**Kick-off: flexible heater pad for switchgear cabinets**

Our cabinet customers lose equipment to condensation and frost in unheated buildings. They need a flat, flexible electric heater pad that hangs low in the cabinet and keeps the air above the dew point. We expect to sell 20,000 a year.

**Supply.** 240 V AC, 50 Hz. The pad must give 45 to 60 W. The cabinet has the controller and a 1 A fuse. The controller offers two terminals and no earth, 110 mm below the lower pair of fixing screws and near the middle. They take wire-end ferrules of the DIN 46228-4 pattern, from 0.25 mm² up.

**Fixing.** Four screws, M4 to M6 depending on the cabinet, at 180 x 300 mm centres, upright, with spacers behind the pad.

**Room.** 230 x 360 mm, and 6 mm from the rearmost to the foremost point, cable entry included, screws and spacers left out. The cable may hang below. Mass up to 200 g. Fitters work the pad in behind finished wiring, so it must bend to a 100 mm radius.

**Environment.** Damp, dusty air from -40 to +60 °C. The pad is to meet IP54.

**Safety**
- The controller may stick on, and a fitter may leave out the spacers so that one face lies against the wall. The pad must survive both together at +60 °C.
- It must pass 3,000 V between live parts and the outside.
- Any sealed joint must give at least 3 mm of path from live metal to the outside.
- The cable must hold a 30 N pull.

**Marking.** The front needs a field of at least 50 x 75 mm for the rating and the hot-surface warning, legible for the life of the pad.

**Cost.** Aim for a factory cost of 9 euros or less, tested and ready to pack.

The designer's answer:

**1. What the brief comes down to**

Three cases size the pad.
- Heat: stuck on, one face covered. I take air at 70 °C, 10 K above the brief.
- Voltage: 3,000 V through the thinnest insulation, with no earth to fall back on.
- Pull: 30 N on the cable, by whichever path takes it.

**2. A soft mat, not a plate or a finned body**

A finned heater does not fit a depth of 6 mm. An aluminium plate with a heater bonded on would fit, but at 200 x 320 x 1.5 mm it weighs 96 cm³ x 2.7 = 259 g, does not bend, and puts bare metal next to a circuit without earth. I choose two sheets of silicone on glass cloth, cured together round the heating element. Silicone stays soft at -40 °C and stands 200 °C. The cloth holds the size and still lets the mat bend.

The screws set the outline. A 16 mm eyelet rim at each screw, with 2 mm of sheet outside it, gives 200 x 320 mm.

**3. Five metres of cord rather than etched foil**

At 240 V, 50 W needs 240² / 50 = 1,152 ohms. Foil 0.025 mm thick in a 1 mm track has about 44 ohms a metre, so it needs some 26 m of etched track over the whole pad. It would spread the heat better, but the cost aim decides for heating cord bought by the metre.

A straight nichrome wire of 230 ohms a metre would be only 0.08 mm thick and would take every pull itself. In the cord, a 0.1 mm wire is spiralled on a 0.3 mm glass core, which takes the pull. The cord is 0.5 mm thick. The laid length is 4.98 m: 4.98 x 230 = 1,145 ohms, which gives 50.3 W.

**4. Pitch set by the stuck controller**

The cord makes 18 upright runs at 10 mm pitch. With one face covered and 15 W/m²K from the other, the heated field rises 50.3 / (0.18 x 0.27 x 15) = 69 K on average. Treating the mat as a fin between runs, with rubber at 0.25 W/mK, the cord rises about 1.3 times as much, or 89 K. That makes about 160 °C in air at 70 °C.

At 20 mm pitch the factor is about 2, and the cord would reach some 199 °C even in the brief's 60 °C air, with no margin to the rubber's 200 °C. So the close pitch and low surface load replace a cut-out in the mat.

**5. Sheet thickness between voltage and mass**

Each sheet is 0.8 mm. The cord sinks half into each, which leaves 0.8 - 0.25 = 0.55 mm of rubber over it. At about 12 kV/mm that stands 6.6 kV. Sheets of 0.5 mm would leave 0.25 mm and 3 kV, with no margin over the test. Sheets of 1.6 mm would weigh about 205 cm³ x 1.2 = 246 g even as plain rubber.

**6. Bringing a thick cable into a thin mat**

The cable leaves at the middle of the lower edge, above the terminals. Its sheath is 2.7 mm across and the mat only 1.6 mm thick. Laid on top of the front sheet, it would stand 0.8 mm further out. So the front sheet has a throat 5 mm wide for the sheath and a 22 x 11 mm window for the joints, and the sheath lies directly on the back sheet. The back stays flat there. The hollow sheath is pressed to an oval, 2.9 x 2 mm, clear of the cores.

Silicone filler, 30 x 20 mm and 2 mm deep, surrounds the joints, and a patch of sheet stock covers it. The filler laps the front sheet by 4 mm at the sides, where the cord's tails pass under the window's edge. This lap gives the sealed path that the brief asks for.

**7. Two holds on the cable**

The sheath is cured in over 11.5 mm, with about 99 mm² of surface: 30 / 99 = 0.3 MPa. Each core then turns back through 180 degrees at 3 mm radius round a post of filler. Cores and splices together have about 95 mm² of bonded surface, so they too could take the whole pull at about 0.3 MPa. I expect the bond to hold about 1.5 MPa.

The cores are insulated with PTFE, which stands the cure, and are etched so that silicone bonds to them. Their 0.25 mm² carries 0.21 A easily.

**8. Brass at the screws**

A screw through bare rubber would crush and tear it. Bought brass eyelets with washers grip the mat, set 0.32 mm closer than its thickness. The 7.4 mm bore passes M6. The sheets are punched at 7.7 mm and stretch onto the 8 mm barrel. The nearest cord is 9.1 mm from a rim.

**9. A marking field that ages with the pad**

A printed plastic label would face 160 °C. A 57 x 85 x 0.5 mm silicone patch, cured onto the front, carries the print instead.

**Making, at 20,000 a year**

- Back sheet, front sheet and cable patch: one 0.8 mm stock, cut with steel-rule dies. The dies are cheap and ask only for flat shapes and rounded corners.
- Label patch: 0.5 mm stock, cut the same way.
- Joint filler: uncured silicone, shaped by a small pocket in the press platen while the mat cures. No mould of the pad's full size is needed.
- Bought: heating cord, cable, two crimp splices, four eyelets with washers, two ferrules with collars.

**Assembly**

1. Pin the back sheet by its four holes, uncured face up.
2. Roll the cord into the tacky face with a guided head.
3. Lift the two tails and crimp each to a core in a splice. Check the resistance, then lay the cable down with its cores hooked back.
4. Lay on the front sheet.
5. Put uncured filler under and over the joints. Add the cable patch and label patch.
6. Cure everything in one stroke of the heated press, then post-cure the pad in an oven.
7. Push in the eyelets, add the washers and roll the barrels.
8. Crimp the ferrules. Test resistance and insulation.

**Check against the brief**

| Target | Verdict |
|---|---|
| 45 to 60 W at 240 V | Met: 50.3 W |
| Terminals 110 mm below the lower screws, DIN 46228-4 | Met: the shorter lead reaches 128 mm; 0.25 mm² ferrules of that pattern |
| M4 to M6 at 180 x 300 mm | Met: 7.4 mm bores at those centres, with large washers (ISO 7093) under the screw heads |
| Within 230 x 360 mm | Met: 200 x 320 mm |
| Within 6 mm deep | Met: 4.7 mm (patch 2.0, mat 1.6, eyelet roll 1.1) |
| Up to 200 g | Met: about 150 g reckoned, of which 102 cm³ of sheet at 1.35 g/cm³ is 138 g |
| Bend to 100 mm radius | To be tested |
| -40 to +60 °C, IP54 | To be tested |
| Stuck on, one face covered | To be tested; about 160 °C estimated in air at 70 °C |
| 3,000 V | To be tested; 0.55 mm of rubber over the cord, about 0.2 mm of PTFE on the cable's cores |
| 3 mm of sealed path | Met: 4.5 mm, under the filler's side lap |
| 30 N cable pull | To be tested; 0.3 MPa on either path |
| Marking field 50 x 75 mm | Met: 57 x 85 mm; print life to be tested |
| 9 euros | Not costed; served by bought cord, shared sheet stock, steel-rule dies and a single pressing |

**Trade-offs I accept**

- The insulation over the cord is thin, so every pad needs the voltage test.
- With no cut-out, safety rests on the low surface load.
- The eyelets are brass only 0.3 mm thick, so the screws may be run up only snug.
- A cured pad cannot be repaired. It is replaced by undoing four screws and two terminals.

design.py (build123d, millimetres) builds the pieces and their assembly, and ends with product, the parts list, where each made piece names the folder of its shop programs. Its other words: joins: how the copies of a body hold; after: joints that move first; order: each copy with the way it comes from, and how far; stands: false if it is held, hung or bolted down; mounted: what a wall, door or bench holds; along: threaded on before the wire is fixed; in_place: wound, tied or threaded where it sits; carries: the load of its use; yearly: how many are made in a year; spec: the ratings, loads, sizes and flows of such a product; tools: tool points with their payload; harnesses: wires and cables with their ends, holds and runs, cut to length.

FILE: design.py
"""Flexible silicone enclosure heater, 240 V 50 W: a wire-wound glass cord vulcanised between two sheets."""
from build123d import *


# Thermostat and 1 A fuse are the cabinet's. The insulation is reinforced, so there is no earth.
VOLTS, WATTS = 240, 50  # 0.08 W/cm2 keeps the rubber under its 200 C even if the thermostat sticks

# Mat. Its pieces are drawn lying flat, with the origin at the middle of the cable edge.
MAT_W, MAT_H, MAT_R = 200, 320, 2
MAT_Z = 121  # height of the cable edge
SHEET_T = 0.8
LABEL_W, LABEL_H, LABEL_T, LABEL_DROP = 57, 85, 0.5, 18
RULE_R = 0.5  # least corner of a steel rule
PATCH_W, PATCH_H, PATCH_R, PATCH_INSET = 30, 20, 3, 0.5
WINDOW_W, WINDOW_H, WINDOW_R = 22, 11, 1  # room in the front sheet for the lead joints
THROAT_W, THROAT_L = 5, 6  # room in the front sheet for the sheath
FILLER_T = 2  # from the back sheet to the patch
LEAD_Z = FILLER_T / 2

# Catalogue eyelets at 180 x 300 centres, for the cabinet's screws M4 to M6 with ISO 7093 washers, run up only snug
EYELET_INSET, EYELET_D, EYELET_BORE = 10, 16, 7.4
SKIRT_R, STEP_R, STEP_ANGLE, MOUTH_R = 1, 0.55, 50, 1.2
BRASS_T, ROLL_R, WASHER_T, WASHER_BORE = 0.3, 0.75, 0.5, 8.5
BITE = 0.2 * SHEET_T  # rim and washer are set 20% closer than the mat is thick
PUNCH_D = 7.7  # the sheets stretch 4% onto the barrel
GRIP = 2 * (SHEET_T - BITE) + WASHER_T  # from the rim to the back of the washer
FIXINGS = [(side * (MAT_W / 2 - EYELET_INSET), y) for y in (EYELET_INSET, MAT_H - EYELET_INSET) for side in (-1, 1)]

# Cable: two PTFE cores, etched so that silicone bonds to them, in a 2.7 sheath of silicone-coated glass braid.
# Sheath and cores are each vulcanised in over some 100 mm2, which a pull of 30 N shears with 0.3 MPa.
CORE_D = 1.05
SHEATH_OUT, SWAY = 98, 5.5
SHEATH_IN, OVAL_W = 12, 2.9  # in the mat the hollow sheath lies oval, its bore 2.3 x 1.4 clear of the cores
CORE_X, HOOK_Y, HOOK_R = 0.6, 13, 3  # each core turns back round a post of filler, which hooks it against a pull
# Parallel splice for 0.5 mm2: the core's strands (0.25) and the element's end (0.2) share its whole length.
SPLICE_W, SPLICE_H, SPLICE_L, STRANDS_D = 1.6, 1.1, 3, 0.6
# Catalogue ferrule 0.25 x 6 after DIN 46228-4, with a pin long enough for a terminal to grip
COLLAR_D, COLLAR_L, COLLAR_EDGE = 2.3, 4, 0.4
PIN_D, PIN_BORE, PIN_L = 1.1, 0.8, 6
FERRULES = [Location((x, 0, z), (0, 180 - lean, 0)) for x, z, lean in ((5.2, 10, 10), (8.2, 11, 30))]

# Element: 5 m of heating cord off the spool make 1.15 kilohms. Its 0.1 NiCr wire is spiralled on a 0.3 glass core,
# which takes the pull. A guided head rolls it into the tacky face of the back sheet, which lies pinned by its holes.
CORD_D, OHMS_PER_M = 0.5, 230
RUNS, PITCH, MARGIN = 18, 10, 25  # the cord keeps one pitch from itself and 9 from the eyelets
TAIL_X, TAIL_Y, TAIL_R, RAMP_L = 22, 8.5, 1.5, 2  # its tails rise in the window to the splices
TURN_R, OUTER_X = PITCH / 2, (RUNS - 1) * PITCH / 2
STRANDS_X = CORE_X + 2 * HOOK_R
END_X = STRANDS_X + CORD_D
SPLICES = [Location((side * STRANDS_X, HOOK_Y, LEAD_Z), (0, turn, 0)) for side, turn in ((-1, 180), (1, 0))]

FROM_EDGE = (Align.CENTER, Align.MIN)


def make_back_sheet():
    with BuildPart() as sheet:
        with BuildSketch():
            RectangleRounded(MAT_W, MAT_H, MAT_R, align=FROM_EDGE)
            with Locations(*FIXINGS):
                Circle(PUNCH_D / 2, mode=Mode.SUBTRACT)
        extrude(amount=SHEET_T)
    return sheet.part


def make_front_sheet():
    with BuildPart() as sheet:
        add(make_back_sheet())
        with BuildSketch():
            Rectangle(THROAT_W, THROAT_L, align=FROM_EDGE)
            with Locations((0, THROAT_L)):
                RectangleRounded(WINDOW_W, WINDOW_H, WINDOW_R, align=FROM_EDGE)
        extrude(amount=SHEET_T, mode=Mode.SUBTRACT)
        fillet(sheet.edges().filter_by(Axis.Z).filter_by_position(Axis.X, -THROAT_W, THROAT_W), RULE_R)
    return sheet.part


def make_heating_element():
    low, high, sill = MARGIN + PITCH + TURN_R, MAT_H - MARGIN - TURN_R, WINDOW_W / 2
    with BuildPart() as element:  # it sinks into the uncured sheets, which are drawn without its bed
        with BuildLine() as path:
            tail = FilletPolyline((END_X, HOOK_Y, LEAD_Z), (END_X, TAIL_Y, LEAD_Z), (sill - RAMP_L, TAIL_Y, LEAD_Z),
                                  (sill, TAIL_Y), (PATCH_W / 2, TAIL_Y), radius=TAIL_R)
            FilletPolyline(tail @ 1, (TAIL_X, TAIL_Y), (TAIL_X, MARGIN), (OUTER_X, MARGIN), (OUTER_X, high), radius=TURN_R)
            mirror(about=Plane.YZ)
            for run in range(1, RUNS):
                x = run * PITCH - OUTER_X
                y, bulge = (high, TURN_R) if run % 2 else (low, -TURN_R)
                ThreePointArc((x - PITCH, y), (x - TURN_R, y + bulge), (x, y))
                if run < RUNS - 1:
                    Line((x, low), (x, high))
        with BuildSketch(Plane(tail @ 0, z_dir=tail % 0)):
            Circle(CORD_D / 2)
        sweep(path=path.wire())
    return element.part


def make_label_patch():
    with BuildPart() as label:
        with BuildSketch():
            RectangleRounded(LABEL_W, LABEL_H, RULE_R, align=FROM_EDGE)
        extrude(amount=LABEL_T)
    return label.part


def make_cable_patch():
    with BuildPart() as patch:
        with BuildSketch():
            RectangleRounded(PATCH_W, PATCH_H, PATCH_R, align=FROM_EDGE)
        extrude(amount=SHEET_T)
    return patch.part


def make_joint_filler():
    with BuildPart() as filler:  # pressed and cured round the sheath, the cores, the splices and the cord's tails
        with BuildSketch(), Locations((0, PATCH_INSET)):
            RectangleRounded(PATCH_W, PATCH_H, PATCH_R, align=FROM_EDGE)
        extrude(amount=FILLER_T)
        with BuildSketch(Plane.XZ), Locations((0, LEAD_Z)):
            Circle(OVAL_W / 2)
        extrude(amount=-SHEATH_IN, mode=Mode.SUBTRACT)
        with BuildLine(Plane.XY.offset(LEAD_Z)) as core:
            Line((CORE_X, 0), (CORE_X, HOOK_Y))
            CenterArc((CORE_X + HOOK_R, HOOK_Y), HOOK_R, 180, -180)
        with BuildSketch(Plane.XZ), Locations((CORE_X, LEAD_Z)):
            Circle(CORE_D / 2)
        sweep(path=core.wire(), mode=Mode.SUBTRACT)
        add([make_front_sheet(), make_heating_element()], mode=Mode.SUBTRACT)
        with BuildSketch(Plane.XZ.offset(-HOOK_Y)), Locations((STRANDS_X + CORD_D / 2, LEAD_Z)):
            SlotOverall(SPLICE_W, SPLICE_H)
        extrude(amount=SPLICE_L, mode=Mode.SUBTRACT)
        split(bisect_by=Plane.YZ)
        mirror(about=Plane.YZ)
    return filler.part


def make_eyelet():
    rim, bore = EYELET_D / 2, EYELET_BORE / 2
    with BuildPart() as eyelet:
        with BuildSketch(Plane.XZ):
            with Locations((bore + ROLL_R, -GRIP)):  # the barrel's end, rolled onto the washer
                Circle(ROLL_R)
                Circle(ROLL_R - BRASS_T, mode=Mode.SUBTRACT)
                Rectangle(2 * ROLL_R, ROLL_R, align=FROM_EDGE, mode=Mode.SUBTRACT)
            with BuildLine():
                for depth in (0, BRASS_T):
                    skirt = CenterArc((rim - SKIRT_R, 0), SKIRT_R - depth, 0, 90)
                    hollow = JernArc(skirt @ 1, skirt % 1, STEP_R + depth, -STEP_ANGLE)
                    crown = JernArc(hollow @ 1, hollow % 1, STEP_R - depth, STEP_ANGLE)
                    land = Line(crown @ 1, (bore + MOUTH_R, (crown @ 1).Y))
                    mouth = JernArc(land @ 1, land % 1, MOUTH_R - depth, 90)
                    Line(mouth @ 1, (bore + depth, -GRIP))
                Line((rim, 0), (rim - BRASS_T, 0))
                Line((bore, -GRIP), (bore + BRASS_T, -GRIP))
            make_face()
        revolve(axis=Axis.Z)
    return eyelet.part


def make_eyelet_washer():
    with BuildPart() as washer:
        with BuildSketch():
            Circle(EYELET_D / 2)
            Circle(WASHER_BORE / 2, mode=Mode.SUBTRACT)
        extrude(amount=WASHER_T)
    return washer.part


def make_splice():
    with BuildPart() as splice:  # drawn crimped: the strands are pressed against three turns of the spiral
        with BuildSketch(Plane.XZ):
            with Locations((CORD_D / 2, 0)):
                SlotOverall(SPLICE_W, SPLICE_H)
            Circle(STRANDS_D / 2, mode=Mode.SUBTRACT)
            with Locations((CORD_D, 0)):
                Circle(CORD_D / 2, mode=Mode.SUBTRACT)
        extrude(amount=SPLICE_L)
    return splice.part


def make_ferrule():
    with BuildPart() as ferrule:
        with BuildSketch(Plane.XY.offset(COLLAR_L / 2)):
            Circle(PIN_D / 2)
            Circle(PIN_BORE / 2, mode=Mode.SUBTRACT)
        extrude(amount=COLLAR_L / 2 + PIN_L)
    return ferrule.part


def make_ferrule_collar():
    with BuildPart() as collar:
        with BuildSketch():
            Circle(COLLAR_D / 2)
        extrude(amount=COLLAR_L)
        chamfer(collar.edges().sort_by(Axis.Z)[-1], COLLAR_EDGE)
        Hole(CORE_D / 2)
    return collar.part


if __name__ == "__main__":
    front = Location((0, 0, MAT_Z), (90, 0, 0))
    back = front * Rot(0, 180, 0)
    splice, eyelet, washer = make_splice(), make_eyelet(), make_eyelet_washer()
    ferrule, collar = make_ferrule(), make_ferrule_collar()
    assembly = Compound(children=[
        back * make_back_sheet(),  # Back sheet-1
        front * make_front_sheet(),  # Front sheet-1
        front * make_heating_element(),  # Heating element-1
        *[front * place * splice for place in SPLICES],  # Splice
        front * make_joint_filler(),  # Joint filler-1
        front * Pos(0, PATCH_INSET, FILLER_T) * make_cable_patch(),  # Cable patch-1
        front * Pos(0, MAT_H - LABEL_DROP - LABEL_H, SHEET_T) * make_label_patch(),  # Label patch-1
        *[front * Pos(x, y, SHEET_T - BITE) * eyelet for x, y in FIXINGS],  # Eyelet
        *[back * Pos(-x, y, SHEET_T - BITE) * washer for x, y in FIXINGS],  # Eyelet washer
        *[place * ferrule for place in FERRULES],  # Ferrule
        *[place * collar for place in FERRULES],  # Ferrule collar
    ])

AMPS = round(WATTS / VOLTS, 2)
RED, CORE, FERRULE = "#d2603f silicone", "0.25 mm2 black PTFE 600 V", "insulated wire-end ferrule 0.25 mm2 x 6"
CORD = f"heating cord {OHMS_PER_M} ohm/m, NiCr 80/20 spiralled on glass, 5 m for {VOLTS} V {WATTS} W"
EYELET = f"eyelet with washer {EYELET_BORE} mm, rim {EYELET_D}, brass"
EYELETS, WASHERS = ([f"{name}-{n}" for n in (1, 2, 3, 4)] for name in ("Eyelet", "Eyelet washer"))
IN_FRONT, UP, DOWN = {"from": [0, -1, 0], "travel": 20}, [0, 0, 1], [0, 0, -1]

product = {
    "name": "Flexible silicone enclosure heater 240 V 50 W",
    "yearly": 20000,
    "pieces": {
        "Back sheet": {"folder": "back_sheet", "material": "silicone", "finish": RED},
        "Front sheet": {"folder": "front_sheet", "material": "silicone", "finish": RED},
        "Heating element": {"bought": CORD, "material": "nichrome", "finish": "nichrome", "grams": 1.2},
        "Joint filler": {"folder": "joint_filler", "material": "silicone", "finish": RED},
        "Cable patch": {"folder": "cable_patch", "material": "silicone", "finish": RED},
        "Label patch": {"folder": "label_patch", "material": "silicone", "finish": RED},
        "Eyelet": {"bought": EYELET, "material": "brass", "finish": "brass", "grams": 0.7},
        "Eyelet washer": {"bought": EYELET, "material": "brass", "finish": "brass", "grams": 0.6},
        "Splice": {"bought": "parallel crimp splice 0.5 mm2, tinned copper", "material": "copper", "finish": "tin",
                   "grams": 0.03},
        "Ferrule": {"bought": FERRULE, "material": "copper", "finish": "tin", "grams": 0.02},
        "Ferrule collar": {"bought": FERRULE, "material": "PP", "finish": "#9db4f5 plastic", "grams": 0.01},
    },
    "joins": [
        *[[copy, "Back sheet-1", "glue"] for copy in ("Heating element-1", "Front sheet-1", "Joint filler-1")],
        *[[copy, "Front sheet-1", "glue"] for copy in ("Heating element-1", "Joint filler-1", "Label patch-1")],
        ["Cable patch-1", "Joint filler-1", "glue"],
        *[["Joint filler-1", copy, "overmould"] for copy in ("Splice-1", "Splice-2")],
        *[[copy, "Heating element-1", "crimp"] for copy in ("Splice-1", "Splice-2")],
        *[[f"Ferrule-{n}", f"Ferrule collar-{n}", "press"] for n in (1, 2)],  # sold flared into its collar
        *[[*pair, "stake"] for pair in zip(EYELETS, WASHERS)],  # rolled over
    ],
    "harnesses": [{
        "name": "Supply cable", "after": "Splice-2",
        "ends": {
            **{f"joint{n}": {"on": "Heating element-1", "drawn": f"Splice-{n}", "by": "ferrule",  # crimped
                             "at": [place.position.X, -LEAD_Z, MAT_Z + HOOK_Y], "out": UP}
               for n, place in enumerate(SPLICES, 1)},
            **{f"tail{n}": {"on": f"Ferrule-{n}", "drawn": f"Ferrule collar-{n}", "by": "ferrule", "at": place.position,
                            "out": -place.z_axis.direction, "after": f"Ferrule-{n}"}  # crimped after the cure
               for n, place in enumerate(FERRULES, 1)},
        },
        "holds": {"root": {"at": [0, -LEAD_Z, MAT_Z + SHEATH_IN], "along": DOWN},
                  "entry": {"by": "Joint filler-1", "at": [0, -LEAD_Z, MAT_Z + 2], "along": DOWN, "after": "Joint filler-1"},
                  "fork": {"at": [SWAY, 0, MAT_Z - SHEATH_OUT], "along": DOWN}},
        "runs": [*[[f"joint{n}", 11.4, [place.position.X / 2, -LEAD_Z, MAT_Z + HOOK_Y + HOOK_R], "root"]
                   for n, place in enumerate(SPLICES, 1)],
                 {"via": ["root", 10, "entry", 100.2, "fork"], "cover": "sleeve"},
                 ["fork", 13, "tail1"], ["fork", 12.4, "tail2"]],
        "wires": [["L", "tail1.1", "joint1.1", CORE, AMPS], ["N", "tail2.1", "joint2.1", CORE, AMPS]],
    }],
    "order": [
        {"put": ["Back sheet-1"]},
        {"put": ["Heating element-1"], "in_place": "wound"},
        {"put": ["Splice-1", "Splice-2"], "from": UP, "travel": SPLICE_L + 1},  # the tails are lifted to be crimped
        {"put": ["Front sheet-1"], **IN_FRONT},
        {"put": ["Joint filler-1"], "in_place": "poured"},  # laid in uncured, it flows in the press
        {"put": ["Cable patch-1", "Label patch-1"], **IN_FRONT},
        *[{"put": pair, **IN_FRONT} for pair in zip(EYELETS, WASHERS)],  # each washer waits behind, on the setting die
        *[{"put": [f"Ferrule-{n}", f"Ferrule collar-{n}"], "from": place.z_axis.direction, "travel": 10}
          for n, place in enumerate(FERRULES, 1)],
    ],
    "stands": False,
    "mounted": EYELETS,
    # The cable's pull, once as the sheath hands it to the filler, and once as if the cores brought it all to the joints
    "carries": [{"on": copies, "newtons": 30} for copies in (["Joint filler-1"], ["Splice-1", "Splice-2"])],
    "spec": {"volts": VOLTS, "watts": WATTS, "amps": AMPS, "hz": 50, "watts_lost": WATTS, "cooling": "AN", "ip": 54,
             "hot": {"Heating element-1": 160},  # at worst: one face against a wall, in air at 70 C
             "size": [MAT_W, None, MAT_Z + MAT_H], "grams": 150,  # the height with the cable, the mass with the cloth
             "mates": [["Back sheet-1", "holes 180 x 300"], ["Ferrule-1", "ferrule 0.25"], ["Ferrule-2", "ferrule 0.25"]],
             "swap": {"pull": [0, -1, 0], "grip": "Front sheet-1", "release": "four screws and two terminals",
                      "live": False, "tools": True}},
}
